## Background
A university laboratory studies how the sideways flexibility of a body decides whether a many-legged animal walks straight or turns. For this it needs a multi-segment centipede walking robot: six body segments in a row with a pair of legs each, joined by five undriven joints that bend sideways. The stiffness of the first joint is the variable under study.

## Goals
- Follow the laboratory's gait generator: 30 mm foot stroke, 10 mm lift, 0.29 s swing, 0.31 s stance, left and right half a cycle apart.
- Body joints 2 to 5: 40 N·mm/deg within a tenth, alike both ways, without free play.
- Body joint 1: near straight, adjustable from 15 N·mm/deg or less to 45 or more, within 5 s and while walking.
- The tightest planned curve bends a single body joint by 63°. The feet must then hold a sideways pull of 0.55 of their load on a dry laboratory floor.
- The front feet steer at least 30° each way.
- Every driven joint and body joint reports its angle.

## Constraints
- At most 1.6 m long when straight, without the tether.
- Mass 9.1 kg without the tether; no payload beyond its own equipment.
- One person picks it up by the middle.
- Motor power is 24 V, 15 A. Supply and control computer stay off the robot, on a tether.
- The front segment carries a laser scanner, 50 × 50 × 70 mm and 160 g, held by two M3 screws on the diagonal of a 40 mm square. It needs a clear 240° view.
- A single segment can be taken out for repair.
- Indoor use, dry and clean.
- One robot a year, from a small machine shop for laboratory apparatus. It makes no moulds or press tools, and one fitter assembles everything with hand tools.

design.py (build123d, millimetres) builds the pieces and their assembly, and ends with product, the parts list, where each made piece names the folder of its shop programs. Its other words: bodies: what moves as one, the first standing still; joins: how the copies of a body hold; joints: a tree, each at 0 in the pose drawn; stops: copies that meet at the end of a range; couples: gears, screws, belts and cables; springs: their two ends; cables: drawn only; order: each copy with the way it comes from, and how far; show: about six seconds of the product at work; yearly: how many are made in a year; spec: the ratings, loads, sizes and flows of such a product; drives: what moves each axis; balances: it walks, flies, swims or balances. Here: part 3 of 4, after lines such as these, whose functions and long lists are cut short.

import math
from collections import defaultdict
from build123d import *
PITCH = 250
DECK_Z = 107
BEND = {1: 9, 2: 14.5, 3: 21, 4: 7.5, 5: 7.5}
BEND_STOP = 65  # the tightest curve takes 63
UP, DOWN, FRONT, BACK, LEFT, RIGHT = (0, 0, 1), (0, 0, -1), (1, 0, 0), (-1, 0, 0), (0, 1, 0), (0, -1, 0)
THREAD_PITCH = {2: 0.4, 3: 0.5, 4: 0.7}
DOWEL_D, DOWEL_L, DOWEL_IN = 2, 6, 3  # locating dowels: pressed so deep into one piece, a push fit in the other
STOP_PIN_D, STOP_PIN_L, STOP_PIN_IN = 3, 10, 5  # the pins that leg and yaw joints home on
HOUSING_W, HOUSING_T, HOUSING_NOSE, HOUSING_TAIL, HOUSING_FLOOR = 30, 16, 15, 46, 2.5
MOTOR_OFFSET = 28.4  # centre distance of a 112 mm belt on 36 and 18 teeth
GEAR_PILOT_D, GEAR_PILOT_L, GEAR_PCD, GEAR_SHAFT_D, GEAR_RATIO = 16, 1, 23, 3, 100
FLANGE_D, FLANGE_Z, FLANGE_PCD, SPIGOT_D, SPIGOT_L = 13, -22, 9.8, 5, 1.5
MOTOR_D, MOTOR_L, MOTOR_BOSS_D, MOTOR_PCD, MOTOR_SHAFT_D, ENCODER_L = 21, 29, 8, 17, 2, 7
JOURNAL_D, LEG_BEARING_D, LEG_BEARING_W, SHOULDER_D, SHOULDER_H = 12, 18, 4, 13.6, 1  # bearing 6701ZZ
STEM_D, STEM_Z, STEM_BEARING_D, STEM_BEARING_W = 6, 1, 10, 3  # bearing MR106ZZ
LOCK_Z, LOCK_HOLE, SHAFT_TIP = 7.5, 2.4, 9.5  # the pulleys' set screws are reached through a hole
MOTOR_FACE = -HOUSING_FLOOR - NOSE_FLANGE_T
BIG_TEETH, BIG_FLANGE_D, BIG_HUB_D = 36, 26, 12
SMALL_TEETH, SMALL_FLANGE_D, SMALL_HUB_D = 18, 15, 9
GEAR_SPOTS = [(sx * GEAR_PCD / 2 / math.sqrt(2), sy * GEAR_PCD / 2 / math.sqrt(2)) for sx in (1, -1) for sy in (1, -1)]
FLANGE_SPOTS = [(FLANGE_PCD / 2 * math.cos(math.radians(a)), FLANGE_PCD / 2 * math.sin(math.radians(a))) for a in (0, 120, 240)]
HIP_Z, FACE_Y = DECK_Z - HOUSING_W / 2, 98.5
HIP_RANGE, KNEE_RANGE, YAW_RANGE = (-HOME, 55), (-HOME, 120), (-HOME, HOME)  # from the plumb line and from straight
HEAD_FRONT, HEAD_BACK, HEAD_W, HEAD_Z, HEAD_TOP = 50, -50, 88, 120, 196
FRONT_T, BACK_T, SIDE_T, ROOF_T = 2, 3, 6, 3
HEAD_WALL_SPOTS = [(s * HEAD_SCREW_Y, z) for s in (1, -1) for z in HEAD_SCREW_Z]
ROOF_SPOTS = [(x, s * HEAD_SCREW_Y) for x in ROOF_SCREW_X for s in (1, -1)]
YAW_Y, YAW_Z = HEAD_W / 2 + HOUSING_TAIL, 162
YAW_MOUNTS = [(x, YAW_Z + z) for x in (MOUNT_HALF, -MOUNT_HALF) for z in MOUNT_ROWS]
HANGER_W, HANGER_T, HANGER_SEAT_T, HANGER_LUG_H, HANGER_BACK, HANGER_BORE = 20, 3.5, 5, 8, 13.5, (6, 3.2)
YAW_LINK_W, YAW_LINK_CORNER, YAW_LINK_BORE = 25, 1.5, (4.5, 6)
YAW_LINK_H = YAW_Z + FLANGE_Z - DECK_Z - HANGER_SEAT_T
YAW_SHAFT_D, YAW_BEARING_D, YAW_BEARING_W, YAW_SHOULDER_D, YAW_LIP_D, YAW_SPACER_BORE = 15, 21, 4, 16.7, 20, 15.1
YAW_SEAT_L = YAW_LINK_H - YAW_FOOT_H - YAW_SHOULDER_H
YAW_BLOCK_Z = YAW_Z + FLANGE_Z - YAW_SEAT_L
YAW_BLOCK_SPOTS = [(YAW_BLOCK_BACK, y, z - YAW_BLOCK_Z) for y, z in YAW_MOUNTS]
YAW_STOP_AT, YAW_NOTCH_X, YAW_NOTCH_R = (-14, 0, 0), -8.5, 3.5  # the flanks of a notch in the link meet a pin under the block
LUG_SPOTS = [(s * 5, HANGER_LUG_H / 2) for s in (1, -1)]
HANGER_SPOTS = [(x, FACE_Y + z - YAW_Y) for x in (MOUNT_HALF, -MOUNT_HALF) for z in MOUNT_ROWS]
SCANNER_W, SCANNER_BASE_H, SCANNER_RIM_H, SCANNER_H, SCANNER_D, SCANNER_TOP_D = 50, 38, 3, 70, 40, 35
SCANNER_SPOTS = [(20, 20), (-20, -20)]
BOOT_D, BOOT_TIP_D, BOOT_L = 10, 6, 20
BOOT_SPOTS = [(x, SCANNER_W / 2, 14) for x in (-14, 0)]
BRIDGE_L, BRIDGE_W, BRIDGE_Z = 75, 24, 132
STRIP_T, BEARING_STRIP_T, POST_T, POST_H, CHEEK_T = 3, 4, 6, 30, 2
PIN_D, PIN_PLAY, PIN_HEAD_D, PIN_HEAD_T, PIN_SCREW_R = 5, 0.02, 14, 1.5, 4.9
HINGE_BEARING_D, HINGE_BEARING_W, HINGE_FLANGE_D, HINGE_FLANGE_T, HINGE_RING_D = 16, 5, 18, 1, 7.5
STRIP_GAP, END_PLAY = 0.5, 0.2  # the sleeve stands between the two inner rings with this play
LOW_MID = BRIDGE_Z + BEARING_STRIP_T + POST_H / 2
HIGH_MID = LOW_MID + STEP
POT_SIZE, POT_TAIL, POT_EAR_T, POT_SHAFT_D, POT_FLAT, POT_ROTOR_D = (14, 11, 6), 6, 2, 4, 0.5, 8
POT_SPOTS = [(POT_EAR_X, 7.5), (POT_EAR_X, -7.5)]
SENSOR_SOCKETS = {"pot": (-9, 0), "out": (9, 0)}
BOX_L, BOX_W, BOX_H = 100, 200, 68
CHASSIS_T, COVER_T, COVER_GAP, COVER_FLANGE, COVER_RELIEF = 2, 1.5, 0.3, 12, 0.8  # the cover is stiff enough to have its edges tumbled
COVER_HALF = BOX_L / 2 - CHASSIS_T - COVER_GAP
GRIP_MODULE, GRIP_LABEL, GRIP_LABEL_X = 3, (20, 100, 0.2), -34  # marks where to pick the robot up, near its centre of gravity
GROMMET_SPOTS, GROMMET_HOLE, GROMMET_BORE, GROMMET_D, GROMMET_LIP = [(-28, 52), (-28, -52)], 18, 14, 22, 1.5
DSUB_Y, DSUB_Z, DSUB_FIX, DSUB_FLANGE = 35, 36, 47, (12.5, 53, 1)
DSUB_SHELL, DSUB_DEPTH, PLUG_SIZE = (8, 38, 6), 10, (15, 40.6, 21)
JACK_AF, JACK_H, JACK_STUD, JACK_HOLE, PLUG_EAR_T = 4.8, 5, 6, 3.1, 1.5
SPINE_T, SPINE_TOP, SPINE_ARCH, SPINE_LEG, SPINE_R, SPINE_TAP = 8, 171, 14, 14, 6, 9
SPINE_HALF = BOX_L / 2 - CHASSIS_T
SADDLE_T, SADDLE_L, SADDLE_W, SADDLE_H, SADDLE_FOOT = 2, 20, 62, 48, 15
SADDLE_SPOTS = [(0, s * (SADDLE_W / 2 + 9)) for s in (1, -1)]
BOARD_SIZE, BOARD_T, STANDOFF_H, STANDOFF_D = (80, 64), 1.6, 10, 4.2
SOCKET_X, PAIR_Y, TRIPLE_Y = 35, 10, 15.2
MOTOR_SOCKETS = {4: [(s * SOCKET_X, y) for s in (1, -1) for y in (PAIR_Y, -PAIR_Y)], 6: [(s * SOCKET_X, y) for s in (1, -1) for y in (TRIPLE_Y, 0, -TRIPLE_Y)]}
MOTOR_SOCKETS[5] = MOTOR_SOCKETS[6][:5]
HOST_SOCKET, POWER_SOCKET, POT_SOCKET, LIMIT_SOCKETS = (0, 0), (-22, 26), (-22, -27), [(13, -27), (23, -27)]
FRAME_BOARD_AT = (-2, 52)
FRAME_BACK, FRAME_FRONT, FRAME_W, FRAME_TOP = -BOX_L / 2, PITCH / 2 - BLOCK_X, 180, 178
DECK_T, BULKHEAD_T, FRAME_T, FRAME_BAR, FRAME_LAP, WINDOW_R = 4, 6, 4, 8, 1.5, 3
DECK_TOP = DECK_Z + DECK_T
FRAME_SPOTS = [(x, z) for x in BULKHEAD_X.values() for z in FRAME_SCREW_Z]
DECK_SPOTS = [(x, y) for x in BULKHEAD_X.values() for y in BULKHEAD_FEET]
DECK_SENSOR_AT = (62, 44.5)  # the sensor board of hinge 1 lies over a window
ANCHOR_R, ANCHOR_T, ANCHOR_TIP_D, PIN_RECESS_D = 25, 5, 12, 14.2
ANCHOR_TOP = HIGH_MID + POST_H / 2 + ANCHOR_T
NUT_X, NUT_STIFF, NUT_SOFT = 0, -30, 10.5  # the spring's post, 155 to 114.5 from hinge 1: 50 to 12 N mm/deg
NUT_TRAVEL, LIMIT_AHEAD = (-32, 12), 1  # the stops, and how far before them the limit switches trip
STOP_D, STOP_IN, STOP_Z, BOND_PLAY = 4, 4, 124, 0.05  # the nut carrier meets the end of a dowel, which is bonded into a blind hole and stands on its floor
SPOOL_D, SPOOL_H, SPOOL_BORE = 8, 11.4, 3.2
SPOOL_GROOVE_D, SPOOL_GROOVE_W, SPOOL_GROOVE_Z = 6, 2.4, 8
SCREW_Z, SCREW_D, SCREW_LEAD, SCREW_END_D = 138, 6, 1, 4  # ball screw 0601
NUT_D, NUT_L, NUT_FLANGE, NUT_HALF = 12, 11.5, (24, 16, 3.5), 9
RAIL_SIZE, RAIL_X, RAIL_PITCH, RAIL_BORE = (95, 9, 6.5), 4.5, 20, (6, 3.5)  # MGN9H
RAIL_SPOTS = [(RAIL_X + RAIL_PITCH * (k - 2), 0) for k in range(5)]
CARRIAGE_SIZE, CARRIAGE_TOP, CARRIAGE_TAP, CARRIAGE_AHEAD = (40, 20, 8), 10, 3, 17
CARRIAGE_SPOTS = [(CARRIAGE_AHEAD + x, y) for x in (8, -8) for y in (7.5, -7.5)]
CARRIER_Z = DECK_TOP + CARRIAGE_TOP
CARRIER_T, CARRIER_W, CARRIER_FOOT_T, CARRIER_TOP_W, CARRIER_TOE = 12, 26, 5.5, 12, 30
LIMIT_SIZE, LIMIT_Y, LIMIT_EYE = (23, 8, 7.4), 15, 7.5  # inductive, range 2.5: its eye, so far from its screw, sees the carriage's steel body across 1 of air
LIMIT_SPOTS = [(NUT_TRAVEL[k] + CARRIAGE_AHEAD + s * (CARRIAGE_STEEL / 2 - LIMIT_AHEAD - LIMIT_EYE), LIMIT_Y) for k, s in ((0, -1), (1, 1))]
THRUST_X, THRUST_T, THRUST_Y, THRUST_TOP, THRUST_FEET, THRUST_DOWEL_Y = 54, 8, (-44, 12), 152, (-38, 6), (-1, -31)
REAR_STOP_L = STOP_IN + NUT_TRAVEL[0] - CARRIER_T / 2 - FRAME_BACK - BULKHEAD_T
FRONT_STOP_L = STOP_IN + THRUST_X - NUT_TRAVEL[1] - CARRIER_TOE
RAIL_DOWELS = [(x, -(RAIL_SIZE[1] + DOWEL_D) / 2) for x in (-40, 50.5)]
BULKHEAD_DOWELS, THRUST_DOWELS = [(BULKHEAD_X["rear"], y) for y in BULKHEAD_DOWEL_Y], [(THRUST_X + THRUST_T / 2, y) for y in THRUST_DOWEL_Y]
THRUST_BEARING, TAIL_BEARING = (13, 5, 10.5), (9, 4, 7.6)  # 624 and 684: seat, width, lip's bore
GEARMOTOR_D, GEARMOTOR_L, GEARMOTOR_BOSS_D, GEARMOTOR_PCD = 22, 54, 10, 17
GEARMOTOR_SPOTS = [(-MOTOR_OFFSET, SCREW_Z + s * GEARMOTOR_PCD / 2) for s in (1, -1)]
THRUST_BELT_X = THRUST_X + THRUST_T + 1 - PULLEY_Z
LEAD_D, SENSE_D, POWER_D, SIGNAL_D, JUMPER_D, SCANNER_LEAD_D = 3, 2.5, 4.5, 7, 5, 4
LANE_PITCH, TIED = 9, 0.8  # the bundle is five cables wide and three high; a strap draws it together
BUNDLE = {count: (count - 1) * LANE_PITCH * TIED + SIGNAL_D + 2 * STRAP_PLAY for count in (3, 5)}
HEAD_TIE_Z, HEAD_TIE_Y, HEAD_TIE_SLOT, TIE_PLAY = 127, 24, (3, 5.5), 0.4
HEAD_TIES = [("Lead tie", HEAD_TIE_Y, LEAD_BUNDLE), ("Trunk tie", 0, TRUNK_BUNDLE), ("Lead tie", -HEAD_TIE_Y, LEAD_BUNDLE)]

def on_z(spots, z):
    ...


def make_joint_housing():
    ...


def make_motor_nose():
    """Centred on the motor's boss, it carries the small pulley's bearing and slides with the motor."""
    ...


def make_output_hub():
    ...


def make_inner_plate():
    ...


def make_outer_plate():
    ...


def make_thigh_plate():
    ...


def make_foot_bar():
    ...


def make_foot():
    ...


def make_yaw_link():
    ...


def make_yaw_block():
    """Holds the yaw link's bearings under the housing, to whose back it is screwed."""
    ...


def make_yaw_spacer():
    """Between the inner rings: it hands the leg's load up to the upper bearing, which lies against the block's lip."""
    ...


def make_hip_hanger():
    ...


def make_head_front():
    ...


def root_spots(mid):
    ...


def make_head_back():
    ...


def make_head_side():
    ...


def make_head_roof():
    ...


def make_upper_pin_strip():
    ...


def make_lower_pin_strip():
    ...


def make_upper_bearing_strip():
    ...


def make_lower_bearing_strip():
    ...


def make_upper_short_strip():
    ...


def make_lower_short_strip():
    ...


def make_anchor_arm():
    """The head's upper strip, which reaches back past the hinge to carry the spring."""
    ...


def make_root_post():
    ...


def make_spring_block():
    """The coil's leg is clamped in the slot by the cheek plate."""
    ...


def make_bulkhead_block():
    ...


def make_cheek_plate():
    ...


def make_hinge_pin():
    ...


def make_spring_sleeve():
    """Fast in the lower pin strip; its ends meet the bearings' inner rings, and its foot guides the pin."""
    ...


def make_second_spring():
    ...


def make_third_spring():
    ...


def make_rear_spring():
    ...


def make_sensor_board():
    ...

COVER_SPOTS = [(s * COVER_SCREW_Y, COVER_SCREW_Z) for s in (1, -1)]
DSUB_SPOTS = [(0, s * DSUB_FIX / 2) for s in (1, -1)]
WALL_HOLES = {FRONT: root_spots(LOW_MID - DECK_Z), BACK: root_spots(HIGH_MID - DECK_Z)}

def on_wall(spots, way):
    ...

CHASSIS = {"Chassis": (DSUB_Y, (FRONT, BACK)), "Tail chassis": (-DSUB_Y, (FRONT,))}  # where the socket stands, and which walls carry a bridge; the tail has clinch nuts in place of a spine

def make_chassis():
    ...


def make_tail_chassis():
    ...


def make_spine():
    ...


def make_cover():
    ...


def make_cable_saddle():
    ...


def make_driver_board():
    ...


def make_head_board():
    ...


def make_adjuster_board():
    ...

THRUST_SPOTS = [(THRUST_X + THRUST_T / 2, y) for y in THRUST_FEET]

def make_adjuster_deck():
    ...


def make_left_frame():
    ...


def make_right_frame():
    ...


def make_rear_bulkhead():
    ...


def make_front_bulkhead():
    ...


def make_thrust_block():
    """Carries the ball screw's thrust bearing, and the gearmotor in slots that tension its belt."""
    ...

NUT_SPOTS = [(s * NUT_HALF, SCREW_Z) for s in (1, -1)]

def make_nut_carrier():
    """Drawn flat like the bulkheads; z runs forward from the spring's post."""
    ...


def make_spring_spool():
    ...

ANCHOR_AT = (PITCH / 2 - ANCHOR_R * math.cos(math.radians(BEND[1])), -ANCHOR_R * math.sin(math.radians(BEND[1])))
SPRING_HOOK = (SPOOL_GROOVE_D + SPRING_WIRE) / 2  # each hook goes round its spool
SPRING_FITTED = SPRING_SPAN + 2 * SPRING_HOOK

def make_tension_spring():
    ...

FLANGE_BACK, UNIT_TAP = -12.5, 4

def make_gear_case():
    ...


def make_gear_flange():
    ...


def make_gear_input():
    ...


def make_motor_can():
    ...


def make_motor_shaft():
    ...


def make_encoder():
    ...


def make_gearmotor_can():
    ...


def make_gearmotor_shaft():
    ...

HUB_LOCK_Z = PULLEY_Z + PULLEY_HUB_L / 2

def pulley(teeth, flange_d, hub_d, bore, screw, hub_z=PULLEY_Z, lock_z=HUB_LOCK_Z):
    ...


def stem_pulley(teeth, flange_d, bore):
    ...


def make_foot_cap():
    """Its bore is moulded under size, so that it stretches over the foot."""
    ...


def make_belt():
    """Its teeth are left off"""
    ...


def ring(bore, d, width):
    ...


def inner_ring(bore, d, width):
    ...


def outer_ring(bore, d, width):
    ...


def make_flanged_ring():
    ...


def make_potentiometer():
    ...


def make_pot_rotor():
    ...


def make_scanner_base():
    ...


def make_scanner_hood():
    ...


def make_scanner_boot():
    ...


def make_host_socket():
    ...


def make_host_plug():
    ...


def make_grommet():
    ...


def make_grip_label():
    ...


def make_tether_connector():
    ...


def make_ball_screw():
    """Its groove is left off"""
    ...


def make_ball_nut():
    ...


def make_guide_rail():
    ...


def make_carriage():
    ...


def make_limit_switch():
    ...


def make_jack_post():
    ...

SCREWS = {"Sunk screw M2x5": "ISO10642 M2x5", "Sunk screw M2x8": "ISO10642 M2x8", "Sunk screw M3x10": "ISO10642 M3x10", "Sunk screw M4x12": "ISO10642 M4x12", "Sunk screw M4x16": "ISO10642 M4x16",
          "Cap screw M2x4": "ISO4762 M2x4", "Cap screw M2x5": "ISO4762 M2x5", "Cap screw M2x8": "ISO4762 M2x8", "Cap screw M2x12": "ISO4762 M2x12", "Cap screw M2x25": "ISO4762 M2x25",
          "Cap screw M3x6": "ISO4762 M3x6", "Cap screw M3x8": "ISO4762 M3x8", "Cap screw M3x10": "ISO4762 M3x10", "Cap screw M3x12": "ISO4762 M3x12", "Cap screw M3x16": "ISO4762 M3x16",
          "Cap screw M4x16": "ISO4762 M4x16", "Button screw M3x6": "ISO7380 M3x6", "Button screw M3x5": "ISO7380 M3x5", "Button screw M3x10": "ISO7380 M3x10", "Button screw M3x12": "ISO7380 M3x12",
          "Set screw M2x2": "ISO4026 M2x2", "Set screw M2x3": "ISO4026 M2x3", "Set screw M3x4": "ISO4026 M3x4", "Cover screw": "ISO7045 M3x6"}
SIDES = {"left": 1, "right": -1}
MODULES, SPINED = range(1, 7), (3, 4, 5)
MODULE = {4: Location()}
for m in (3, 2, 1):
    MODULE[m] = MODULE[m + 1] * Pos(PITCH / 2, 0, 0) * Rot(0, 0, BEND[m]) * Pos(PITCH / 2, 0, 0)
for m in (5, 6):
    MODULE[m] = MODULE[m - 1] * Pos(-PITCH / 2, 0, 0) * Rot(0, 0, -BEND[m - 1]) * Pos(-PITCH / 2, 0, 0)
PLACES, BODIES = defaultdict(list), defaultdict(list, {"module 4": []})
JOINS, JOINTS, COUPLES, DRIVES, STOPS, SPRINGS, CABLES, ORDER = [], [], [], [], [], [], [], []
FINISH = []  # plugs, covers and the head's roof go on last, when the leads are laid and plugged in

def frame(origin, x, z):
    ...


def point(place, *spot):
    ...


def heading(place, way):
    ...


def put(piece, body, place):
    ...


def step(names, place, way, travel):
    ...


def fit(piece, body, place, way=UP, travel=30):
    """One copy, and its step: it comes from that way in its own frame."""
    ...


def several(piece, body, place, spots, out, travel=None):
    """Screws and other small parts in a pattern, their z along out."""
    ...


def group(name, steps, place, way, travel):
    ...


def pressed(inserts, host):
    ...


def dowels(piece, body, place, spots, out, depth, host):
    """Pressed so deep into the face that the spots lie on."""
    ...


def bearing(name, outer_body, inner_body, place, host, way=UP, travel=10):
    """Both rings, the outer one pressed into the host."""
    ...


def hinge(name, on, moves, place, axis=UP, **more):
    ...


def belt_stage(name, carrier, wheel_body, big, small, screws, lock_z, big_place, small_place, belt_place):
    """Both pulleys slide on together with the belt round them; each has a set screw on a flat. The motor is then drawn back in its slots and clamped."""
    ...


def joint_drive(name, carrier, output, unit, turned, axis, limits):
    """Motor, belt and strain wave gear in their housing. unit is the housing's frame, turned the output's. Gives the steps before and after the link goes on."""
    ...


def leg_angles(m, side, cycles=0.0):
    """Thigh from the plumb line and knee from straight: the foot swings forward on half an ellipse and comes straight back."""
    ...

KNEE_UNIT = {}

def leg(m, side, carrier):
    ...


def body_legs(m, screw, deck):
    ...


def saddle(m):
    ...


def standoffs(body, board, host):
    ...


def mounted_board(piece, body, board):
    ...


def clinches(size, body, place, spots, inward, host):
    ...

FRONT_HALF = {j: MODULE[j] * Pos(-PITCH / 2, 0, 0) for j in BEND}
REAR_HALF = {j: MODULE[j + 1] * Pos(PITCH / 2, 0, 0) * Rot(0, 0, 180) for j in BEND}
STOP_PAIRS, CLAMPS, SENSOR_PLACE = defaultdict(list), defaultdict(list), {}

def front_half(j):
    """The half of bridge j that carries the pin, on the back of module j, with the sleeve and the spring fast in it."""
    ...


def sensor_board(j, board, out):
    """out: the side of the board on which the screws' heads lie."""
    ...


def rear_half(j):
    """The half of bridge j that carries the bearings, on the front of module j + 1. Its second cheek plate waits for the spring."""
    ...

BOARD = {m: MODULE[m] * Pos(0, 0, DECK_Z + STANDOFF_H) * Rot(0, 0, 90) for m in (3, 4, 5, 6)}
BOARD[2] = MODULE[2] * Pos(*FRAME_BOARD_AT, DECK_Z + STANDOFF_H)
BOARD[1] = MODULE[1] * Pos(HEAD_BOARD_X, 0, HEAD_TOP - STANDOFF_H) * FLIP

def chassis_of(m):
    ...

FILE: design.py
def box_module(m):
    body, deck, (socket_y, bridges) = f"module {m}", MODULE[m] * Pos(0, 0, DECK_Z), CHASSIS[chassis_of(m)]
    tray = fit(chassis_of(m), body, deck)
    steps = [tray, standoffs(body, BOARD[m], tray), clinches(3, body, deck, on_z(SADDLE_SPOTS, CHASSIS_T), UP, tray)]
    if m not in SPINED:
        steps.append(clinches(4, body, deck, [(SPINE_HALF, y, z) for y, z in WALL_HOLES[FRONT]], BACK, tray))
    steps.append(step([put("Grommet", body, deck * Pos(x, y, 0)) for x, y in GROMMET_SPOTS], deck, UP, 10))
    JOINS.extend([name, tray["put"][0], "snap"] for name in steps[-1]["put"])
    panel = deck * frame((BOX_L / 2, socket_y, DSUB_Z), LEFT, FRONT)
    steps += [fit("Host socket", body, panel, UP, 20), several("Jack post", body, panel, on_z(DSUB_SPOTS, DSUB_FLANGE[2]), UP, 10), several("Nut M3", body, panel, on_z(DSUB_SPOTS, -CHASSIS_T), DOWN, 6)]
    steps += body_legs(m, "Cap screw M3x6", CHASSIS_T) + saddle(m) + mounted_board("Driver board", body, BOARD[m])
    if m in SPINED:
        steps.append(fit("Spine", body, lengthwise(MODULE[m], SPINE_T / 2), LEFT, 45))
    steps += rear_half(m - 1) + (front_half(m) if BACK in bridges else [])
    cover = fit("Cover", body, deck)
    nuts = [clinches(3, body, deck, [(s * (COVER_HALF - COVER_T), y, z) for y, z in COVER_SPOTS], (-s, 0, 0), cover) for s in (1, -1)]
    label = [fit("Grip label", body, deck * Pos(GRIP_LABEL_X, 0, BOX_H))] if m == GRIP_MODULE else []
    JOINS.extend([mark["put"][0], cover["put"][0], "glue"] for mark in label)
    FINISH.extend([fit("Host plug", body, panel, UP, 10), several("Button screw M3x5", body, panel, on_z(DSUB_SPOTS, DSUB_FLANGE[2] + JACK_H + PLUG_EAR_T), UP),
                   group(f"cover {m}", [cover, *nuts, *label], deck, UP, 75), *(several("Cover screw", body, deck, on_wall(COVER_SPOTS, way), way) for way in (FRONT, BACK))])
    return steps


def upright(place, x=0.0, z=0.0):
    """The frame of a plate that stands across the module: its x left, its y up, its z forward."""
    return place * frame((x, 0, z), LEFT, FRONT)


def lengthwise(place, y):
    """The frame of a plate that stands along the module, from y toward the right."""
    return place * frame((0, y, 0), FRONT, RIGHT)


def spool(body, place):
    return [fit("Spring spool", body, place), several("Cap screw M3x16", body, place, [(0, 0, SPOOL_H)], UP)]


def frame_module():
    body, base = "module 2", MODULE[2]
    deck, top, nut_at = fit("Adjuster deck", body, base * Pos(0, 0, DECK_Z)), base * Pos(0, 0, DECK_TOP), base * Pos(NUT_X, 0, 0)
    pins = dowels("Dowel", body, top, on_z(RAIL_DOWELS + BULKHEAD_DOWELS, 0), UP, DOWEL_IN, deck)
    rail, carriage = put("Guide rail", body, top), put("Carriage", "nut", top * Pos(NUT_X, 0, 0))
    rail_screws = [several("Cap screw M3x6", body, top, [(x, y, RAIL_SIZE[2] - RAIL_BORE[1])], UP) for x, y in RAIL_SPOTS]
    for covered, end in zip(rail_screws[2:4], NUT_TRAVEL[::-1]):
        covered["aside"] = {carriage: [(end - NUT_X) * v for v in heading(base, FRONT)]}
    steps = [deck, standoffs(body, BOARD[2], deck), pins, step([rail, carriage], base, UP, 20), *rail_screws]
    steps += [step([put("Limit switch", body, top * Pos(x, y, 0)) for x, y in LIMIT_SPOTS], base, UP, 20),
              several("Button screw M3x12", body, top, on_z(LIMIT_SPOTS, LIMIT_SIZE[2]), UP)]
    # rear bulkhead, carrier and ball screw
    rear, seat_place = fit("Rear bulkhead", body, upright(base, FRAME_BACK)), upright(base, FRAME_BACK + BULKHEAD_T - TAIL_BEARING[1], SCREW_Z)
    rear_stop = fit("Stop dowel", body, upright(base, FRAME_BACK + BULKHEAD_T - STOP_IN, STOP_Z), UP, 10)
    carrier = fit("Nut carrier", "nut", upright(nut_at), LEFT)
    screw, nut = put("Ball screw", "ball screw", upright(base, 0, SCREW_Z)), put("Ball nut", "nut", upright(nut_at, CARRIER_T / 2, SCREW_Z))
    steps += [group("rear bulkhead", [rear, bearing("Tail", body, "ball screw", seat_place, rear), rear_stop], base, UP, 30), several("Cap screw M3x10", body, base, on_z(DECK_SPOTS[:3], DECK_Z), DOWN),
              carrier, several("Cap screw M3x8", "nut", nut_at, on_z(CARRIAGE_SPOTS, CARRIER_Z + CARRIER_FOOT_T), UP),
              step([screw, nut], base, FRONT, 80), several("Cap screw M3x10", "nut", upright(nut_at), on_z(NUT_SPOTS, CARRIER_T / 2 + NUT_FLANGE[2]), UP)]
    # thrust block, gearmotor and belt
    thrust, seat_place = fit("Thrust block", body, upright(base, THRUST_X)), upright(base, THRUST_X, SCREW_Z)
    front_stop = fit("Long stop dowel", body, upright(base, THRUST_X + STOP_IN - FRONT_STOP_L, STOP_Z), DOWN, 10)
    JOINS.extend([stop["put"][0], host["put"][0], "glue"] for stop, host in ((rear_stop, rear), (front_stop, thrust)))
    motor_place, belt_place = seat_place * Pos(-MOTOR_OFFSET, 0, 0), upright(base, THRUST_BELT_X, SCREW_Z)
    motor = [put("Gearmotor", body, motor_place), put("Gearmotor shaft", "adjuster rotor", motor_place), put("Gearmotor encoder", body, motor_place * Pos(0, 0, -GEARMOTOR_L))]
    drive = [thrust, bearing("Thrust", body, "ball screw", seat_place, thrust, DOWN), front_stop, step(motor, base, BACK, 30),
             several("Cap screw M2x12", body, upright(base, THRUST_X), on_z(GEARMOTOR_SPOTS, THRUST_T), UP)]
    pins = pressed(step([put("Dowel", body, top * Pos(x, y, -DOWEL_IN)) for x, y in THRUST_DOWELS], base, DOWN, 10), deck)
    steps += [group("thrust block", drive, base, FRONT, 100), pins, several("Cap screw M3x10", body, base, on_z(THRUST_SPOTS, DECK_Z), DOWN)]
    JOINTS.append({"name": "adjuster", "type": "slide", "on": body, "moves": "nut", "at": point(top, NUT_X + CARRIAGE_AHEAD, 0, RAIL_SIZE[2]), "axis": heading(base, FRONT), "range": [v - NUT_X for v in NUT_TRAVEL]})
    STOPS.extend({"joint": "adjuster", "at": v - NUT_X, "between": carrier["put"] + stop["put"]} for v, stop in zip(NUT_TRAVEL, (rear_stop, front_stop)))
    hinge("ball screw", body, "ball screw", seat_place)
    COUPLES.append({"follows": "ball screw", "drive": "adjuster", "ratio": -360 / SCREW_LEAD, "between": [screw, nut], "unit": True})
    # The motor holds the nut under position control. Its idle bridge shorts it, so the spring can only draw the nut slowly to the soft end, where it is homed on the front switch.
    DRIVES.append({"joint": "adjuster", "by": motor[:2], "rated": 150, "peak": 250, "speed": 17})
    screws = (("Set screw M3x4", SCREW_END_D, 4), ("Set screw M2x3", SCREW_END_D, 3))
    steps += belt_stage("adjuster", body, "ball screw", "Screw pulley", "Gearmotor pulley", screws, HUB_LOCK_Z, belt_place, belt_place * Pos(-MOTOR_OFFSET, 0, 0), belt_place * Rot(0, 0, 180))
    # front bulkhead with its half of hinge 1, legs, board and side frames
    front, half = fit("Front bulkhead", body, upright(base, FRAME_FRONT - BULKHEAD_T)), rear_half(1)
    nose = [front, half[0], several("Sunk screw M3x10", body, upright(base, FRAME_FRONT - BULKHEAD_T), on_z(root_spots(LOW_MID), 0), DOWN), *half[1:]]
    steps += [group("front bulkhead", nose, base, FRONT, 30), several("Cap screw M3x10", body, base, on_z(DECK_SPOTS[3:], DECK_Z), DOWN)]
    steps += body_legs(2, "Cap screw M3x8", DECK_T) + saddle(2) + mounted_board("Adjuster board", body, BOARD[2]) + sensor_board(1, top * Pos(*DECK_SENSOR_AT, 0) * Rot(0, 0, 90), UP)
    for piece, y, z, way in (("Left frame", FRAME_W / 2 + FRAME_T, 0, DOWN), ("Right frame", -FRAME_W / 2, FRAME_T, UP)):
        steps += [fit(piece, body, lengthwise(base, y), LEFT, 80), several("Cap screw M3x10", body, lengthwise(base, y), on_z(FRAME_SPOTS, z), way)]
    return steps + spool("nut", nut_at * Pos(0, 0, ANCHOR_TOP)) + front_half(2)


def head_module():
    body, base, steps = "module 1", MODULE[1], []
    back = fit("Head back", body, upright(base, HEAD_BACK))
    steps += [back, clinches(4, body, upright(base, HEAD_BACK), on_z(root_spots(HIGH_MID), BACK_T), UP, back)]
    for side, s in SIDES.items():
        link, unit, turned = "yaw link " + side, base * frame((0, s * YAW_Y, YAW_Z), (0, -s, 0), UP), base * Pos(0, s * YAW_Y, YAW_Z)
        core, belt = joint_drive("yaw " + side, body, link, unit, turned, UP, YAW_RANGE)
        link_place, hanger = turned * Pos(0, 0, FLANGE_Z - YAW_LINK_H), base * Pos(0, s * YAW_Y, DECK_Z)
        hung = leg(1, side, link) + [fit("Hip hanger", link, hanger), several("Cap screw M3x6", link, hanger, on_z(HANGER_SPOTS, HANGER_SEAT_T - HANGER_BORE[1]), UP)]
        wall = lengthwise(base, s * HEAD_W / 2 + SIDE_T * (s < 0))
        block_place = base * Pos(0, s * YAW_Y, YAW_BLOCK_Z)
        holder, spindle = fit("Yaw block", body, block_place), fit("Yaw link", link, link_place, DOWN)
        pin = dowels("Stop pin", body, block_place, [YAW_STOP_AT], DOWN, STOP_PIN_IN, holder)
        STOPS.extend({"joint": "yaw " + side, "at": v, "between": spindle["put"] + pin["put"]} for v in YAW_RANGE)
        upper, lower = (bearing("Yaw", body, link, block_place * Pos(0, 0, z), holder, DOWN, z + 10) for z in (YAW_SEAT_L - YAW_BEARING_W, 0))
        JOINS.extend([rings["put"][1], *spindle["put"], "glue"] for rings in (upper, lower))
        held = [holder, pin, upper, fit("Yaw spacer", link, block_place * Pos(0, 0, YAW_BEARING_W), DOWN, 20), lower, spindle]
        yaw = core + belt + [group("yaw block " + side, held, base, DOWN, 30), several("Cap screw M2x25", link, link_place, on_z(FLANGE_SPOTS, YAW_LINK_BORE[1]), DOWN),
                             several("Cap screw M3x8", body, block_place, YAW_BLOCK_SPOTS, BACK),
                             step(put("Head side", body, wall), base, (0, -s, 0), 20), several("Cap screw M3x10", body, base, [(x, s * (HEAD_W / 2 - SIDE_T), z) for x, z in YAW_MOUNTS], (0, -s, 0)),
                             group(f"leg {side} 1", hung, base, DOWN, 30), several("Cap screw M3x12", link, link_place, [(HOUSING_NOSE + HANGER_T, y, z) for y, z in LUG_SPOTS], FRONT)]
        steps.append(group("head side " + side, yaw, base, (0, s, 0), 30))
    front, roof_place = upright(base, HEAD_FRONT - FRONT_T), base * Pos(0, 0, HEAD_TOP - ROOF_T)
    steps += [several("Cap screw M3x8", body, upright(base, HEAD_BACK), on_z(HEAD_WALL_SPOTS, 0), DOWN), fit("Head front", body, front), several("Cap screw M3x8", body, front, on_z(HEAD_WALL_SPOTS, FRONT_T), UP)]
    roof, scanner = fit("Head roof", body, roof_place), base * Pos(0, 0, HEAD_TOP)
    boots = [put("Scanner boot", body, scanner * frame(spot, FRONT, LEFT)) for spot in BOOT_SPOTS]
    top = [roof, standoffs(body, BOARD[1], roof), step([put("Scanner", body, scanner), put("Scanner hood", body, scanner * Pos(0, 0, SCANNER_BASE_H)), *boots], base, UP, 20),
           several("Cap screw M3x8", body, roof_place, on_z(SCANNER_SPOTS, 0), DOWN), *mounted_board("Head board", body, BOARD[1])]
    FINISH.extend([group("head roof", top, base, UP, 40), several("Sunk screw M2x8", body, roof_place, on_z(ROOF_SPOTS, ROOF_T), UP)])
    return steps + front_half(1) + spool(body, FRONT_HALF[1] * Pos(-ANCHOR_R, 0, ANCHOR_TOP))


def body_hinge(j, module_steps):
    """Module j is pushed on, its sleeve midway between the bearings; the pin goes through all, and the last cheek plate clamps the spring's rear leg."""
    front, rear, pin_place = f"module {j}", f"module {j + 1}", FRONT_HALF[j] * Pos(0, 0, HIGH_MID + POST_H / 2 + STRIP_T)
    ORDER.append({"group": front, "steps": module_steps})
    steps = [{"put": ["@" + front], "path": [[0, 0, END_PLAY / 2], [60 * v for v in heading(REAR_HALF[j], BACK)]]}]
    pot = [put("Potentiometer", rear, REAR_HALF[j] * Pos(0, 0, BRIDGE_Z)), put("Potentiometer rotor", front, FRONT_HALF[j] * Pos(0, 0, BRIDGE_Z))]
    steps += [fit("Hinge pin", front, pin_place, UP, 50), several("Cap screw M2x4", front, pin_place, [(-PIN_SCREW_R, 0, PIN_HEAD_T)], UP),
              step(pot, pin_place, DOWN, 10), several("Cap screw M2x5", rear, REAR_HALF[j], on_z(POT_SPOTS, BRIDGE_Z - POT_EAR_T), DOWN), *CLAMPS[j]]
    limits = [-BEND_STOP - BEND[j], BEND_STOP - BEND[j]]
    hinge(f"bend {j}", *((rear, front) if j < 4 else (front, rear)), FRONT_HALF[j] * Pos(0, 0, LOW_MID), UP if j < 4 else DOWN, range=limits, holds_by="load")
    STOPS.extend({"joint": f"bend {j}", "at": v, "between": STOP_PAIRS[j]} for v in limits)
    return steps


# Pin, spring and harness are all that join two modules.
main = [group("module 6", box_module(6), MODULE[6], UP, 10)]
for m in (5, 4, 3, 2, 1):
    main += body_hinge(m, head_module() if m == 1 else frame_module() if m == 2 else box_module(m))
spring_at = MODULE[2] * frame((NUT_X, 0, ANCHOR_TOP + SPOOL_GROOVE_Z), UP, (ANCHOR_AT[0] - NUT_X, ANCHOR_AT[1], 0)) * Pos(0, 0, -SPRING_HOOK) * Rot(0, 0, -90)
main.append(fit("Tension spring", "nut", spring_at, LEFT))
SPRINGS.append({"copy": "Tension spring-1", "from": ["nut", point(spring_at, 0, 0, 0)], "to": ["module 1", point(spring_at, 0, 0, SPRING_FITTED)]})
ORDER += main + FINISH


# ---------------------------------------------------------------- cables
PLUG_H, HEADER_H = 8, 11  # each lead ends this high on its board, in a keyed plug that is left off
SADDLE_FLOOR, SAG_AT = DECK_Z - SADDLE_H + SADDLE_T, (0, -22, 26)
TETHER = [(-104, 570, 95, TIED), (-107, 535, 96, TIED), (-114, 465, 98, 1.1), (-127, 390, 103, TIED), (-152, 315, 107, 1.4), (-172, 235, 99, TIED), (-170, 135, 78, 1.7), (-105, 66, 8, 1.3)]  # x, z, dive, spread
LANES = {("scanner", 0): (0, -1), ("scanner", 1): (0, 0)}
for m, (column, row) in zip(MODULES, ((1, -1), (1, 0), (1, 1), (2, -1), (2, 0), (2, 1))):
    LANES["power", m], LANES["signal", m] = (-column, row), (column, row)
RISER = [(MODULE[6] * Pos(x, 0, z) * Rot(0, dive, 0), spread) for x, z, dive, spread in TETHER]
SAG = {m: MODULE[m] * Pos(PITCH / 2, 0, 0) * Rot(0, 0, BEND[m - 1] / 2) * Pos(*SAG_AT) for m in MODULES[1:]}

BLACK_LEAD, GREY_LEAD, PALE_LEAD, BROWN_LEAD = "black rubber", "#85898f rubber", "#b4b7bb rubber", "brown rubber"

ties = [put("Long strap" if m > 4 else "Short strap", f"module {m}", place) for m, place in SAG.items()]
ties += [put(piece, "module 6", RISER[k][0]) for piece, k in (("Tether wrap", 1), ("Long strap", 3), ("Long strap", 5))]
for k, m in enumerate(reversed(MODULES[1:]), 1):
    ties.append(put("Long tie" if m > 3 else "Short tie", f"module {m}", MODULE[m] * Pos(0, 0, SADDLE_FLOOR)))
    JOINS.append([ties[-1], f"Cable saddle-{k}", "tie"])
for piece, y, _ in HEAD_TIES:
    ties.append(put(piece, "module 1", MODULE[1] * frame((HEAD_BACK + BACK_T, y, HEAD_TIE_Z), UP, FRONT)))
    JOINS.append([ties[-1], "Head back-1", "tie"])
ORDER += [fit("Tether connector", "module 6", RISER[0][0], BACK), {"put": ties, "in_place": "tied"}]


def via(body, place, spot, way):
    return [body, point(place, *spot), heading(place, way)]


def on(m, *marks):
    return [via(f"module {m}", MODULE[m], spot, way) for spot, way in marks]


def socket(m, spot, height=PLUG_H):
    return [via(f"module {m}", BOARD[m], (*spot, BOARD_T + height), DOWN)]


def cable(d, finish, *stretches):
    CABLES.append({"d": d, "finish": finish, "through": [mark for stretch in stretches for mark in stretch]})


def in_bundle(m, place, lane, spread):
    return via(f"module {m}", place, (0, *(v * LANE_PITCH * spread for v in LANES[lane])), FRONT)


def in_saddle(m, lane):
    return in_bundle(m, MODULE[m] * Pos(0, 0, SADDLE_FLOOR + BUNDLE[3] / 2), lane, TIED)


def trunk(lane, last):
    """From the tether's connector down to the tail, and forward through each saddle to the sag behind module last."""
    marks = [in_bundle(6, place, lane, spread) for place, spread in RISER]
    for m in range(6, last, -1):
        marks += [in_saddle(m, lane), in_bundle(m, SAG[m], lane, TIED)]
    return marks


MOTOR_END = MOTOR_FACE - MOTOR_L - ENCODER_L


def hip_lead(m, side, carrier):
    return [via(carrier, MODULE[m], (-MOTOR_OFFSET, SIDES[side] * (FACE_Y + MOTOR_END), HIP_Z - 4), (0, -SIDES[side], 0))]


def knee_lead(m, side, carrier):
    """Inward from the knee's encoder, and in a loop up past the hip's axis, where its length hardly changes."""
    s, thigh, unit, loop = SIDES[side], f"thigh {side} {m}", KNEE_UNIT[m, side], 16
    return [via(thigh, unit, (MOTOR_OFFSET, 0, MOTOR_END), DOWN), via(thigh, unit, (MOTOR_OFFSET - loop, 0, MOTOR_END - loop), BACK),
            via(carrier, MODULE[m], (-5, s * 44, HIP_Z - 6), (-1, s * 0.1, 0.5))]


def pot_lead(j):
    return [via(f"module {j + 1}", REAR_HALF[j], (POT_SIZE[0] / 2 + POT_TAIL, 0, BRIDGE_Z - 4), (1, 0, -0.7))]


def sensor_socket(j, name, way):
    return [via(f"module {j + 1}", SENSOR_PLACE[j], (*SENSOR_SOCKETS[name], BOARD_T + PLUG_H), way)]


def through_grommet(m, s, dx, dy, rise=22):
    x, y = GROMMET_SPOTS[0]
    return on(m, *[((x + dx, s * (y + dy), DECK_Z + z), UP) for z in (-2, rise)])


# boxes: leads and power come up through the grommets, the signal cable plugs into the front wall
for m in MODULES[2:]:
    socket_y = CHASSIS[chassis_of(m)][0]
    loop = [via(f"module {m}", REAR_HALF[m - 1], spot, way) for spot, way in (((30, 11, 119), (1, 0.7, 0)), ((46, 22, 136), (0.1, 0, 1)))]
    cable(SENSE_D, BROWN_LEAD, pot_lead(m - 1), loop, sensor_socket(m - 1, "pot", DOWN))
    cable(SENSE_D, BROWN_LEAD, sensor_socket(m - 1, "out", UP), on(m, ((63, -19, 132), DOWN), ((42, -21, 101), BACK), ((-14, -23, 96), (-1, -0.4, -0.3)), ((-32, -41, 92), (0, -1, 0.4))), through_grommet(m, -1, -4.5, -2, 12),
          on(m, ((-26, -36, 132), (0.6, 1, 0.2)), ((6, -22, 142), FRONT)), socket(m, POT_SOCKET))
    for side, s in SIDES.items():
        for lead, dx, dy, row, arch in ((hip_lead, 0, -4.5, PAIR_Y, 142), (knee_lead, 4.5, 0, -PAIR_Y, 148)):
            start, end = Vector(GROMMET_SPOTS[0][0] + dx, s * (GROMMET_SPOTS[0][1] + dy), arch), Vector(-row, s * SOCKET_X, arch)
            cable(LEAD_D, GREY_LEAD, lead(m, side, f"module {m}"), through_grommet(m, s, dx, dy), on(m, ((start + end) / 2, end - start)), socket(m, (s * SOCKET_X, row)))
    cable(POWER_D, BLACK_LEAD if m % 2 else GREY_LEAD, trunk(("power", m), m), on(m, ((-52, -49, 72), (1, -0.4, 0.9))), through_grommet(m, -1, -2.5, 3), on(m, ((-29, -38, 150), LEFT)), socket(m, POWER_SOCKET, HEADER_H))
    cable(SIGNAL_D, GREY_LEAD if m % 2 else PALE_LEAD, trunk(("signal", m), m), [in_saddle(m, ("signal", m))], on(m, *[((32, -2, 89), (1, -1.1, 0.1))] * (socket_y < 0), ((BOX_L / 2 + 14, socket_y, DECK_Z + DSUB_Z - PLUG_SIZE[1] / 2), UP)))
    cable(JUMPER_D, GREY_LEAD, on(m, ((BOX_L / 2 - DSUB_DEPTH, socket_y, DECK_Z + DSUB_Z + 10), BACK), ((14, 0.45 * socket_y, 154), (-DSUB_Y, -socket_y, 0))), socket(m, HOST_SOCKET, HEADER_H))

# module 2: the right leg's leads come up through the deck and cross over the ball screw; the left leg's climb over the rear bulkhead
for start, way, spot in zip((
    on(2, ((THRUST_X - GEARMOTOR_L - ENCODER_L, -MOTOR_OFFSET, SCREW_Z), BACK)), knee_lead(2, "right", "module 2"), hip_lead(2, "right", "module 2"), knee_lead(2, "left", "module 2"), hip_lead(2, "left", "module 2"),
), (
    [((-24, -MOTOR_OFFSET, 151), UP), ((0, -26, 166), FRONT), ((35, -6, 166), LEFT), ((36, 48, 158), (0, 1, -0.4))],
    [((-20, -50, 109), UP), ((2, -48, 154), (1, 0.1, 0.3)), ((43, -8, 163), LEFT), ((37, 36, 155), (-0.1, 1, -0.6))],
    [((-28, -48, 106), UP), ((-5, -46, 152), (1, 0.1, 0.3)), ((39, -8, 161), LEFT), ((35, 24, 153), (-0.1, 1, -0.6))],
    [((-36, 46, 99), (-1, 0.2, 0)), ((-64, 68, 118), UP), ((-64, 68, 150), UP), ((-50, 68, 168), FRONT), ((-37, 68, 150), DOWN)],
    [((-44, 46, 82), BACK), ((-64, 53, 118), UP), ((-64, 53, 150), UP), ((-50, 53, 165), FRONT), ((-37, 53, 150), DOWN)],
), MOTOR_SOCKETS[5]):
    cable(LEAD_D, GREY_LEAD, start, on(2, *way), socket(2, spot))
cable(POWER_D, BLACK_LEAD, trunk(("power", 2), 2), on(2, ((-92, 12, 96), (0.1, 0.7, 1)), ((-78, 54, 156), (0.4, 0.4, 1)), ((-44, 68, 182), (1, 0.4, 0)), ((-24, 78, 156), DOWN)), socket(2, POWER_SOCKET, HEADER_H))
cable(SIGNAL_D, GREY_LEAD, trunk(("signal", 2), 2), on(2, ((-66, 22, 100), (0, 0.6, 1)), ((-68, 34, 158), (0.25, 0.1, 1)), ((-34, 44, 188), (1, 0.25, 0)), ((*FRAME_BOARD_AT, 154), DOWN)), socket(2, HOST_SOCKET, HEADER_H))
cable(SENSE_D, BROWN_LEAD, pot_lead(1), on(2, ((94, 14, 120), LEFT), ((92, 30, 131), (-1, 1, 1)), ((74, 35, 134), BACK)), sensor_socket(1, "pot", DOWN))
cable(SENSE_D, BROWN_LEAD, sensor_socket(1, "out", UP), on(2, ((50, 48, 137), (-1, -0.6, 0.2)), ((20, 31, 138), BACK), ((-12, 27, 140), BACK)), socket(2, POT_SOCKET))
for (x, y), spot, s in zip(LIMIT_SPOTS, LIMIT_SOCKETS, (1, -1)):
    start, end = Vector(x + s * 5.5, y, DECK_TOP + LIMIT_SIZE[2]), Vector(FRAME_BOARD_AT) + Vector(spot)
    span = end - Vector(start.X, start.Y)
    cable(SENSE_D, BLACK_LEAD, on(2, (start, UP), (start + (0, 0, PLUG_H), UP), (start + span / 2 + (0, 0, PLUG_H + min(span.length / 2, 12)), span)), socket(2, spot))


def tied(y, d):
    """Up through a tie on the head's back."""
    return on(1, *[((HEAD_BACK + BACK_T + d / 2 + TIE_PLAY, y, HEAD_TIE_Z + z), UP) for z in (-8, 3)])


# head: everything enters through its open underside and is tied to the back; the legs' leads hang in loops for the yaw joints
for side, s in SIDES.items():
    hip_y, knee_y, yaw_y = (s * (HEAD_TIE_Y + k * (LEAD_D + TIE_PLAY)) for k in (1, -1, 0))
    cable(LEAD_D, GREY_LEAD, hip_lead(1, side, "yaw link " + side), on(1, ((-38, s * 38, 82), (-0.5, -s, 0))), tied(hip_y, LEAD_D), socket(1, (-SOCKET_X, -s * TRIPLE_Y)))
    cable(LEAD_D, GREY_LEAD, knee_lead(1, side, "yaw link " + side), on(1, ((-26, s * 26, 88), (-1, -s * 0.6, 0))), tied(knee_y, LEAD_D),
          on(1, ((-5, s * 19, 146), FRONT)), socket(1, (SOCKET_X, -s * TRIPLE_Y)))
    yaw_end = (0, s * (YAW_Y - MOTOR_OFFSET), YAW_Z + MOTOR_END)
    cable(LEAD_D, GREY_LEAD, on(1, (yaw_end, DOWN), ((-4, s * 46, 109), (-0.5, -s, 0)), ((-28, s * 27, 104), (-1, -s * 0.4, 0))), tied(yaw_y, LEAD_D),
          on(1, *[((-5, 14, 141), (1, -0.3, 0))] * (s > 0)), socket(1, (s * SOCKET_X, 0)))
cable(POWER_D, GREY_LEAD, trunk(("power", 1), 1), tied(-(SIGNAL_D + TIE_PLAY) / 2, POWER_D), socket(1, POWER_SOCKET, HEADER_H))
cable(SIGNAL_D, PALE_LEAD, trunk(("signal", 1), 1), tied((POWER_D + TIE_PLAY) / 2, SIGNAL_D), socket(1, HOST_SOCKET, HEADER_H))
for k, (x, y, z) in enumerate(BOOT_SPOTS):
    cable(SCANNER_LEAD_D, BLACK_LEAD, trunk(("scanner", k), 1),
          on(1, ((-74 - 8 * k, 44 + 6 * k, 120), (0.15, 0.3, 1)), ((-44 + 6 * k, 68 + 7 * k, 196), (1, 0.2, 1)), ((x, y + BOOT_L, HEAD_TOP + z), RIGHT)))


def show_frame(k, frames=20, per_cycle=5):
    share = min(abs(k - 6) / 6 if k < 6 else max(k - 8, 0) / 10, 1)
    move = {"adjuster": NUT_STIFF * (1 - share) + NUT_SOFT * share * (k > 6) - NUT_X}
    for j, curve in zip(BEND, (32, 20, 25, 22, 14)):
        move[f"bend {j}"] = (share - 1) * BEND[j] if k <= 6 else share * curve - BEND[j]
    for side in SIDES:
        move["yaw " + side] = 15 * math.sin(math.pi * max(k - 8, 0) / (frames - 8))
        for m in MODULES:
            for joint, now, drawn in zip(("hip", "knee"), leg_angles(m, side, k / per_cycle), leg_angles(m, side)):
                move[f"{joint} {side} {m}"] = now - drawn
    return {"move": {name: round(v, 1) for name, v in move.items()}, "seconds": 0.3, "steady": True}


# ---------------------------------------------------------------- pieces
def made(name, material="aluminium 6061-T6", finish="aluminium", **more):
    return {name: {"folder": name.lower().replace(" ", "_"), "material": material, "finish": finish, **more}}


def bought(name, what, finish, material=None, grams=None, **more):
    return {name: {"bought": what, "finish": finish, **({"material": material, "grams": grams} if grams else {}), **more}}


def female(d, spots, way, depth):
    return [{"male": False, "d": d, "pitch": THREAD_PITCH[d], "from": list(spot), "to": [v - depth * w for v, w in zip(spot, way)]} for spot in spots]


def set_thread(d, hub_d, bore, z=HUB_LOCK_Z):
    return female(d, [(0, hub_d / 2, z)], LEFT, (hub_d - bore) / 2)


GEAR = "strain wave gearbox size 5, 100:1, 0.6 N m rated, 1.4 N m peak, flange output"
MOTOR = "coreless DC motor 21 mm, 24 V 6 W, 10000 rpm, ball bearings, with 512-line encoder"
GEARMOTOR = "DC motor 22 mm, 24 V 6 W, with 4.4:1 gearhead and 512-line encoder"
BALL_SCREW, GUIDE = "ball screw 0601, 6 x 1, with flanged nut and machined ends", "linear guide MGN9H, 95 mm rail with carriage"
SCANNER, POT = "laser range scanner 240 degrees, 5 V 0.5 A, USB", "rotary potentiometer 10k, 4 mm D-bore, flange mount"
HINGE_BEARING = "flanged ball bearing F625ZZ 5 x 16 x 5"
THIN_BEARINGS = (("Leg", "6701ZZ 12 x 18 x 4", (1.2, 1.9)), ("Yaw", "6702ZZ 15 x 21 x 4", (1.4, 2.2)), ("Stem", "MR106ZZ 6 x 10 x 3", (0.3, 0.4)))  # grams of each ring
GREY, SHEET = "#92979d paint", "aluminium 5052-H32"
PIECES = {}
for entry in (
    *map(made, ("Joint housing", "Output hub", "Inner plate", "Outer plate", "Thigh plate", "Foot bar", "Yaw link", "Hip hanger", "Head front", "Head back", "Head side", "Head roof",
                "Upper pin strip", "Lower pin strip", "Upper bearing strip", "Lower bearing strip", "Upper short strip", "Lower short strip",
                "Anchor arm", "Root post", "Spring block", "Bulkhead block", "Cheek plate", "Adjuster deck", "Left frame", "Right frame",
                "Rear bulkhead", "Front bulkhead", "Thrust block", "Nut carrier", "Yaw block", "Yaw spacer", "Spine")),
    made("Foot", "acetal (POM)", "black plastic"), made("Chassis", SHEET, GREY), made("Tail chassis", SHEET, GREY), made("Cover", SHEET, GREY), made("Cable saddle", SHEET),
    made("Hinge pin", "stainless steel 420", "stainless steel"), made("Spring spool", "stainless steel 303", "stainless steel"), *(made(name, "brass C360", "brass") for name in ("Spring sleeve", "Motor nose")),
    *(made(name, "spring steel", "blackened steel") for name in ("Second spring", "Third spring", "Rear spring")), made("Tension spring", "spring steel", "steel"),
    *(made(name, "FR4", "green plastic") for name in ("Driver board", "Head board", "Adjuster board", "Sensor board")),
    bought("Gear case", GEAR, "steel", "steel", 23.8, threads=female(2, on_z(GEAR_SPOTS, -HOUSING_FLOOR), UP, UNIT_TAP)),
    bought("Gear flange", GEAR, "steel", "steel", 9, threads=female(2, on_z(FLANGE_SPOTS, FLANGE_Z), DOWN, UNIT_TAP)), bought("Gear input", GEAR, "steel", "steel", 1.2),
    bought("Motor", MOTOR, "steel", "steel", 41, threads=female(2, [(0, s * MOTOR_PCD / 2, 0) for s in (1, -1)], UP, UNIT_TAP + 1)),
    bought("Motor shaft", MOTOR, "steel", "steel", 1), bought("Encoder", MOTOR, "black plastic", "plastic", 4),
    bought("Gearmotor", GEARMOTOR, "steel", "steel", 82, threads=female(2, [(0, s * GEARMOTOR_PCD / 2, 0) for s in (1, -1)], UP, UNIT_TAP + 1)),
    bought("Gearmotor shaft", GEARMOTOR, "steel", "steel", 4), bought("Gearmotor encoder", GEARMOTOR, "black plastic", "plastic", 4),
    bought("Large pulley", "timing pulley S2M, 36 teeth, bore 3, long hub 6 f7", "aluminium", "aluminium", 10, threads=set_thread(2, STEM_D, GEAR_SHAFT_D, LOCK_Z)),
    bought("Small pulley", "timing pulley S2M, 18 teeth, bore 2, long hub 6 f7", "aluminium", "aluminium", 3, threads=set_thread(2, STEM_D, MOTOR_SHAFT_D, LOCK_Z)),
    bought("Screw pulley", "timing pulley S2M, 36 teeth, bore 4", "aluminium", "aluminium", 11, threads=set_thread(3, BIG_HUB_D, SCREW_END_D)),
    bought("Gearmotor pulley", "timing pulley S2M, 18 teeth, bore 4", "aluminium", "aluminium", 3, threads=set_thread(2, SMALL_HUB_D, SCREW_END_D)),
    bought("Timing belt", "toothed belt S2M, 112 long, 6 wide", "black rubber", "rubber", 1),
    *(bought(f"{name} bearing {part}", f"BEARING {size}", "steel") for name, size in (("Thrust", 624), ("Tail", 684)) for part in ("inner", "outer")),
    *(bought(f"{name} bearing {part}", f"ball bearing {size}", "steel", "steel", grams) for name, size, rings in THIN_BEARINGS for part, grams in zip(("inner", "outer"), rings)),
    bought("Hinge bearing inner", HINGE_BEARING, "steel", "steel", 1), bought("Hinge bearing outer", HINGE_BEARING, "steel", "steel", 4.4),
    bought("Stop dowel", f"ISO2338 {STOP_D}x{REAR_STOP_L:g}", "steel"), bought("Long stop dowel", f"ISO2338 {STOP_D}x{FRONT_STOP_L:g}", "steel"),
    bought("Dowel", f"ISO2338 {DOWEL_D}x{DOWEL_L}", "steel"), bought("Stop pin", f"ISO2338 {STOP_PIN_D}x{STOP_PIN_L}", "steel"),
    bought("Foot cap", "round-ended rubber cap for an 8 mm rod, wall 2, NR 60 Shore A, stretch fit", "black rubber", "rubber NR", 0.8),
    bought("Potentiometer", POT, "black plastic", "plastic", 2), bought("Potentiometer rotor", POT, "white plastic", "plastic", 0.3),
    bought("Ball screw", BALL_SCREW, "steel", "steel", 24), bought("Ball nut", BALL_SCREW, "steel", "steel", 16),
    bought("Guide rail", GUIDE, "steel", "steel", 36), bought("Carriage", GUIDE, "steel", "steel", 26, threads=female(3, on_z(CARRIAGE_SPOTS, CARRIAGE_TOP), UP, CARRIAGE_TAP)),
    bought("Limit switch", "inductive proximity switch 8 x 8, side sensing, 5 to 24 V", "black plastic", "plastic", 4),
    bought("Scanner", SCANNER, "#a9abb0 paint", "aluminium", 125, threads=female(3, on_z(SCANNER_SPOTS, 0), DOWN, 6)), bought("Scanner hood", SCANNER, "black plastic", "plastic", 35),
    bought("Scanner boot", SCANNER, "black rubber", "rubber", 1.5),
    bought("Host socket", "D-sub 25 panel socket", "#34509a plastic", "plastic", 9), bought("Host plug", "D-sub 25 plug with side-entry hood", "light grey plastic", "plastic", 14),
    bought("Grommet", "rubber grommet for an 18 mm hole, bore 14", "black rubber", "rubber", 1),
    bought("Grip label", "yellow vinyl label 20 x 100, self-adhesive, printed LIFT HERE", "yellow plastic", "plastic", 0.5),
    bought("Long strap", "hook-and-loop cable tie 25 x 150", "black plastic", "fabric", 2), bought("Short strap", "hook-and-loop cable tie 25 x 100", "black plastic", "fabric", 1.5),
    bought("Tether wrap", "white PVC tape 40 wide, wrapped round the cables", "white plastic", "plastic", 4), bought("Tether connector", "multipole cable plug, 24 V, to the controller", "black plastic", "plastic", 60),
    bought("Standoff", "STANDOFF M3x10", "steel"), bought("Clinch nut M3", "CLINCH M3", "steel"), bought("Clinch nut M4", "CLINCH M4", "steel"), bought("Nut M3", "ISO4032 M3", "zinc steel"),
    bought("Long tie", "cable tie 4.8 x 160", "black plastic", "plastic", 1), bought("Short tie", "cable tie 4.8 x 120", "black plastic", "plastic", 1),
    *(bought(name, "cable tie 4.8 x 100", "black plastic", "plastic", 0.5) for name in ("Trunk tie", "Lead tie")),
    bought("Jack post", "D-sub jack post M3", "steel", "brass", 1,
           threads=female(3, [(0, 0, JACK_H)], UP, JACK_H - 0.5) + [{"male": True, "d": 3, "pitch": THREAD_PITCH[3], "from": [0, 0, 0], "to": [0, 0, -JACK_STUD]}]),
    *(bought(name, size, "zinc steel" if name == "Cover screw" else "blackened steel") for name, size in SCREWS.items()),
):
    PIECES.update(entry)


def copies(piece, shape):
    return [place * shape for place in PLACES[piece]]


if __name__ == "__main__":
    assembly = Compound(children=[
        *copies("Joint housing", make_joint_housing()),  # Joint housing
        *copies("Output hub", make_output_hub()),  # Output hub
        *copies("Inner plate", make_inner_plate()),  # Inner plate
        *copies("Outer plate", make_outer_plate()),  # Outer plate
        *copies("Thigh plate", make_thigh_plate()),  # Thigh plate
        *copies("Foot bar", make_foot_bar()),  # Foot bar
        *copies("Foot", make_foot()),  # Foot
        *copies("Foot cap", make_foot_cap()),  # Foot cap
        *copies("Motor nose", make_motor_nose()),  # Motor nose
        *copies("Yaw link", make_yaw_link()),  # Yaw link
        *copies("Yaw block", make_yaw_block()),  # Yaw block
        *copies("Yaw spacer", make_yaw_spacer()),  # Yaw spacer
        *copies("Hip hanger", make_hip_hanger()),  # Hip hanger
        *copies("Head front", make_head_front()),  # Head front
        *copies("Head back", make_head_back()),  # Head back
        *copies("Head side", make_head_side()),  # Head side
        *copies("Head roof", make_head_roof()),  # Head roof
        *copies("Upper pin strip", make_upper_pin_strip()),  # Upper pin strip
        *copies("Lower pin strip", make_lower_pin_strip()),  # Lower pin strip
        *copies("Upper bearing strip", make_upper_bearing_strip()),  # Upper bearing strip
        *copies("Lower bearing strip", make_lower_bearing_strip()),  # Lower bearing strip
        *copies("Upper short strip", make_upper_short_strip()),  # Upper short strip
        *copies("Lower short strip", make_lower_short_strip()),  # Lower short strip
        *copies("Anchor arm", make_anchor_arm()),  # Anchor arm
        *copies("Root post", make_root_post()),  # Root post
        *copies("Spring block", make_spring_block()),  # Spring block
        *copies("Bulkhead block", make_bulkhead_block()),  # Bulkhead block
        *copies("Cheek plate", make_cheek_plate()),  # Cheek plate
        *copies("Hinge pin", make_hinge_pin()),  # Hinge pin
        *copies("Spring sleeve", make_spring_sleeve()),  # Spring sleeve
        *copies("Second spring", make_second_spring()),  # Second spring
        *copies("Third spring", make_third_spring()),  # Third spring
        *copies("Rear spring", make_rear_spring()),  # Rear spring
        *copies("Sensor board", make_sensor_board()),  # Sensor board
        *copies("Chassis", make_chassis()),  # Chassis
        *copies("Tail chassis", make_tail_chassis()),  # Tail chassis
        *copies("Spine", make_spine()),  # Spine
        *copies("Cover", make_cover()),  # Cover
        *copies("Cable saddle", make_cable_saddle()),  # Cable saddle
        *copies("Driver board", make_driver_board()),  # Driver board
        *copies("Head board", make_head_board()),  # Head board
        *copies("Adjuster board", make_adjuster_board()),  # Adjuster board
        *copies("Adjuster deck", make_adjuster_deck()),  # Adjuster deck
        *copies("Left frame", make_left_frame()),  # Left frame
        *copies("Right frame", make_right_frame()),  # Right frame
        *copies("Rear bulkhead", make_rear_bulkhead()),  # Rear bulkhead
        *copies("Front bulkhead", make_front_bulkhead()),  # Front bulkhead
        *copies("Thrust block", make_thrust_block()),  # Thrust block
        *copies("Nut carrier", make_nut_carrier()),  # Nut carrier
        *copies("Spring spool", make_spring_spool()),  # Spring spool
        *copies("Tension spring", make_tension_spring()),  # Tension spring
        *copies("Gear case", make_gear_case()),  # Gear case
        *copies("Gear flange", make_gear_flange()),  # Gear flange
        *copies("Gear input", make_gear_input()),  # Gear input
        *copies("Motor shaft", make_motor_shaft()),  # Motor shaft
        *copies("Encoder", make_encoder()),  # Encoder
        *copies("Gearmotor shaft", make_gearmotor_shaft()),  # Gearmotor shaft
        *copies("Potentiometer", make_potentiometer()),  # Potentiometer
        *copies("Scanner hood", make_scanner_hood()),  # Scanner hood
        *copies("Scanner boot", make_scanner_boot()),  # Scanner boot
        *copies("Host socket", make_host_socket()),  # Host socket
        *copies("Host plug", make_host_plug()),  # Host plug
        *copies("Grommet", make_grommet()),  # Grommet
        *copies("Grip label", make_grip_label()),  # Grip label
        *copies("Ball screw", make_ball_screw()),  # Ball screw
        *copies("Ball nut", make_ball_nut()),  # Ball nut
        *copies("Guide rail", make_guide_rail()),  # Guide rail
        *copies("Carriage", make_carriage()),  # Carriage
        *copies("Limit switch", make_limit_switch()),  # Limit switch
        *copies("Jack post", make_jack_post()),  # Jack post
        *copies("Tether connector", make_tether_connector()),  # Tether connector
        *copies("Motor", make_motor_can()),  # Motor
        *copies("Gearmotor", make_gearmotor_can()),  # Gearmotor
        *copies("Gearmotor encoder", make_encoder()),  # Gearmotor encoder
        *copies("Scanner", make_scanner_base()),  # Scanner
        *copies("Potentiometer rotor", make_pot_rotor()),  # Potentiometer rotor
        *copies("Timing belt", make_belt()),  # Timing belt
        *copies("Large pulley", stem_pulley(BIG_TEETH, BIG_FLANGE_D, GEAR_SHAFT_D)),  # Large pulley
        *copies("Small pulley", stem_pulley(SMALL_TEETH, SMALL_FLANGE_D, MOTOR_SHAFT_D)),  # Small pulley
        *copies("Screw pulley", pulley(BIG_TEETH, BIG_FLANGE_D, BIG_HUB_D, SCREW_END_D, 3)),  # Screw pulley
        *copies("Gearmotor pulley", pulley(SMALL_TEETH, SMALL_FLANGE_D, SMALL_HUB_D, SCREW_END_D, 2)),  # Gearmotor pulley
        *copies("Leg bearing inner", inner_ring(JOURNAL_D, LEG_BEARING_D, LEG_BEARING_W)),  # Leg bearing inner
        *copies("Leg bearing outer", outer_ring(JOURNAL_D, LEG_BEARING_D, LEG_BEARING_W)),  # Leg bearing outer
        *copies("Thrust bearing inner", inner_ring(SCREW_END_D, *THRUST_BEARING[:2])),  # Thrust bearing inner
        *copies("Thrust bearing outer", outer_ring(SCREW_END_D, *THRUST_BEARING[:2])),  # Thrust bearing outer
        *copies("Tail bearing inner", inner_ring(SCREW_END_D, *TAIL_BEARING[:2])),  # Tail bearing inner
        *copies("Tail bearing outer", outer_ring(SCREW_END_D, *TAIL_BEARING[:2])),  # Tail bearing outer
        *copies("Hinge bearing inner", ring(PIN_D, HINGE_RING_D, HINGE_BEARING_W)),  # Hinge bearing inner
        *copies("Hinge bearing outer", make_flanged_ring()),  # Hinge bearing outer
        *copies("Stem bearing inner", inner_ring(STEM_D, STEM_BEARING_D, STEM_BEARING_W)),  # Stem bearing inner
        *copies("Stem bearing outer", outer_ring(STEM_D, STEM_BEARING_D, STEM_BEARING_W)),  # Stem bearing outer
        *copies("Yaw bearing inner", inner_ring(YAW_SHAFT_D, YAW_BEARING_D, YAW_BEARING_W)),  # Yaw bearing inner
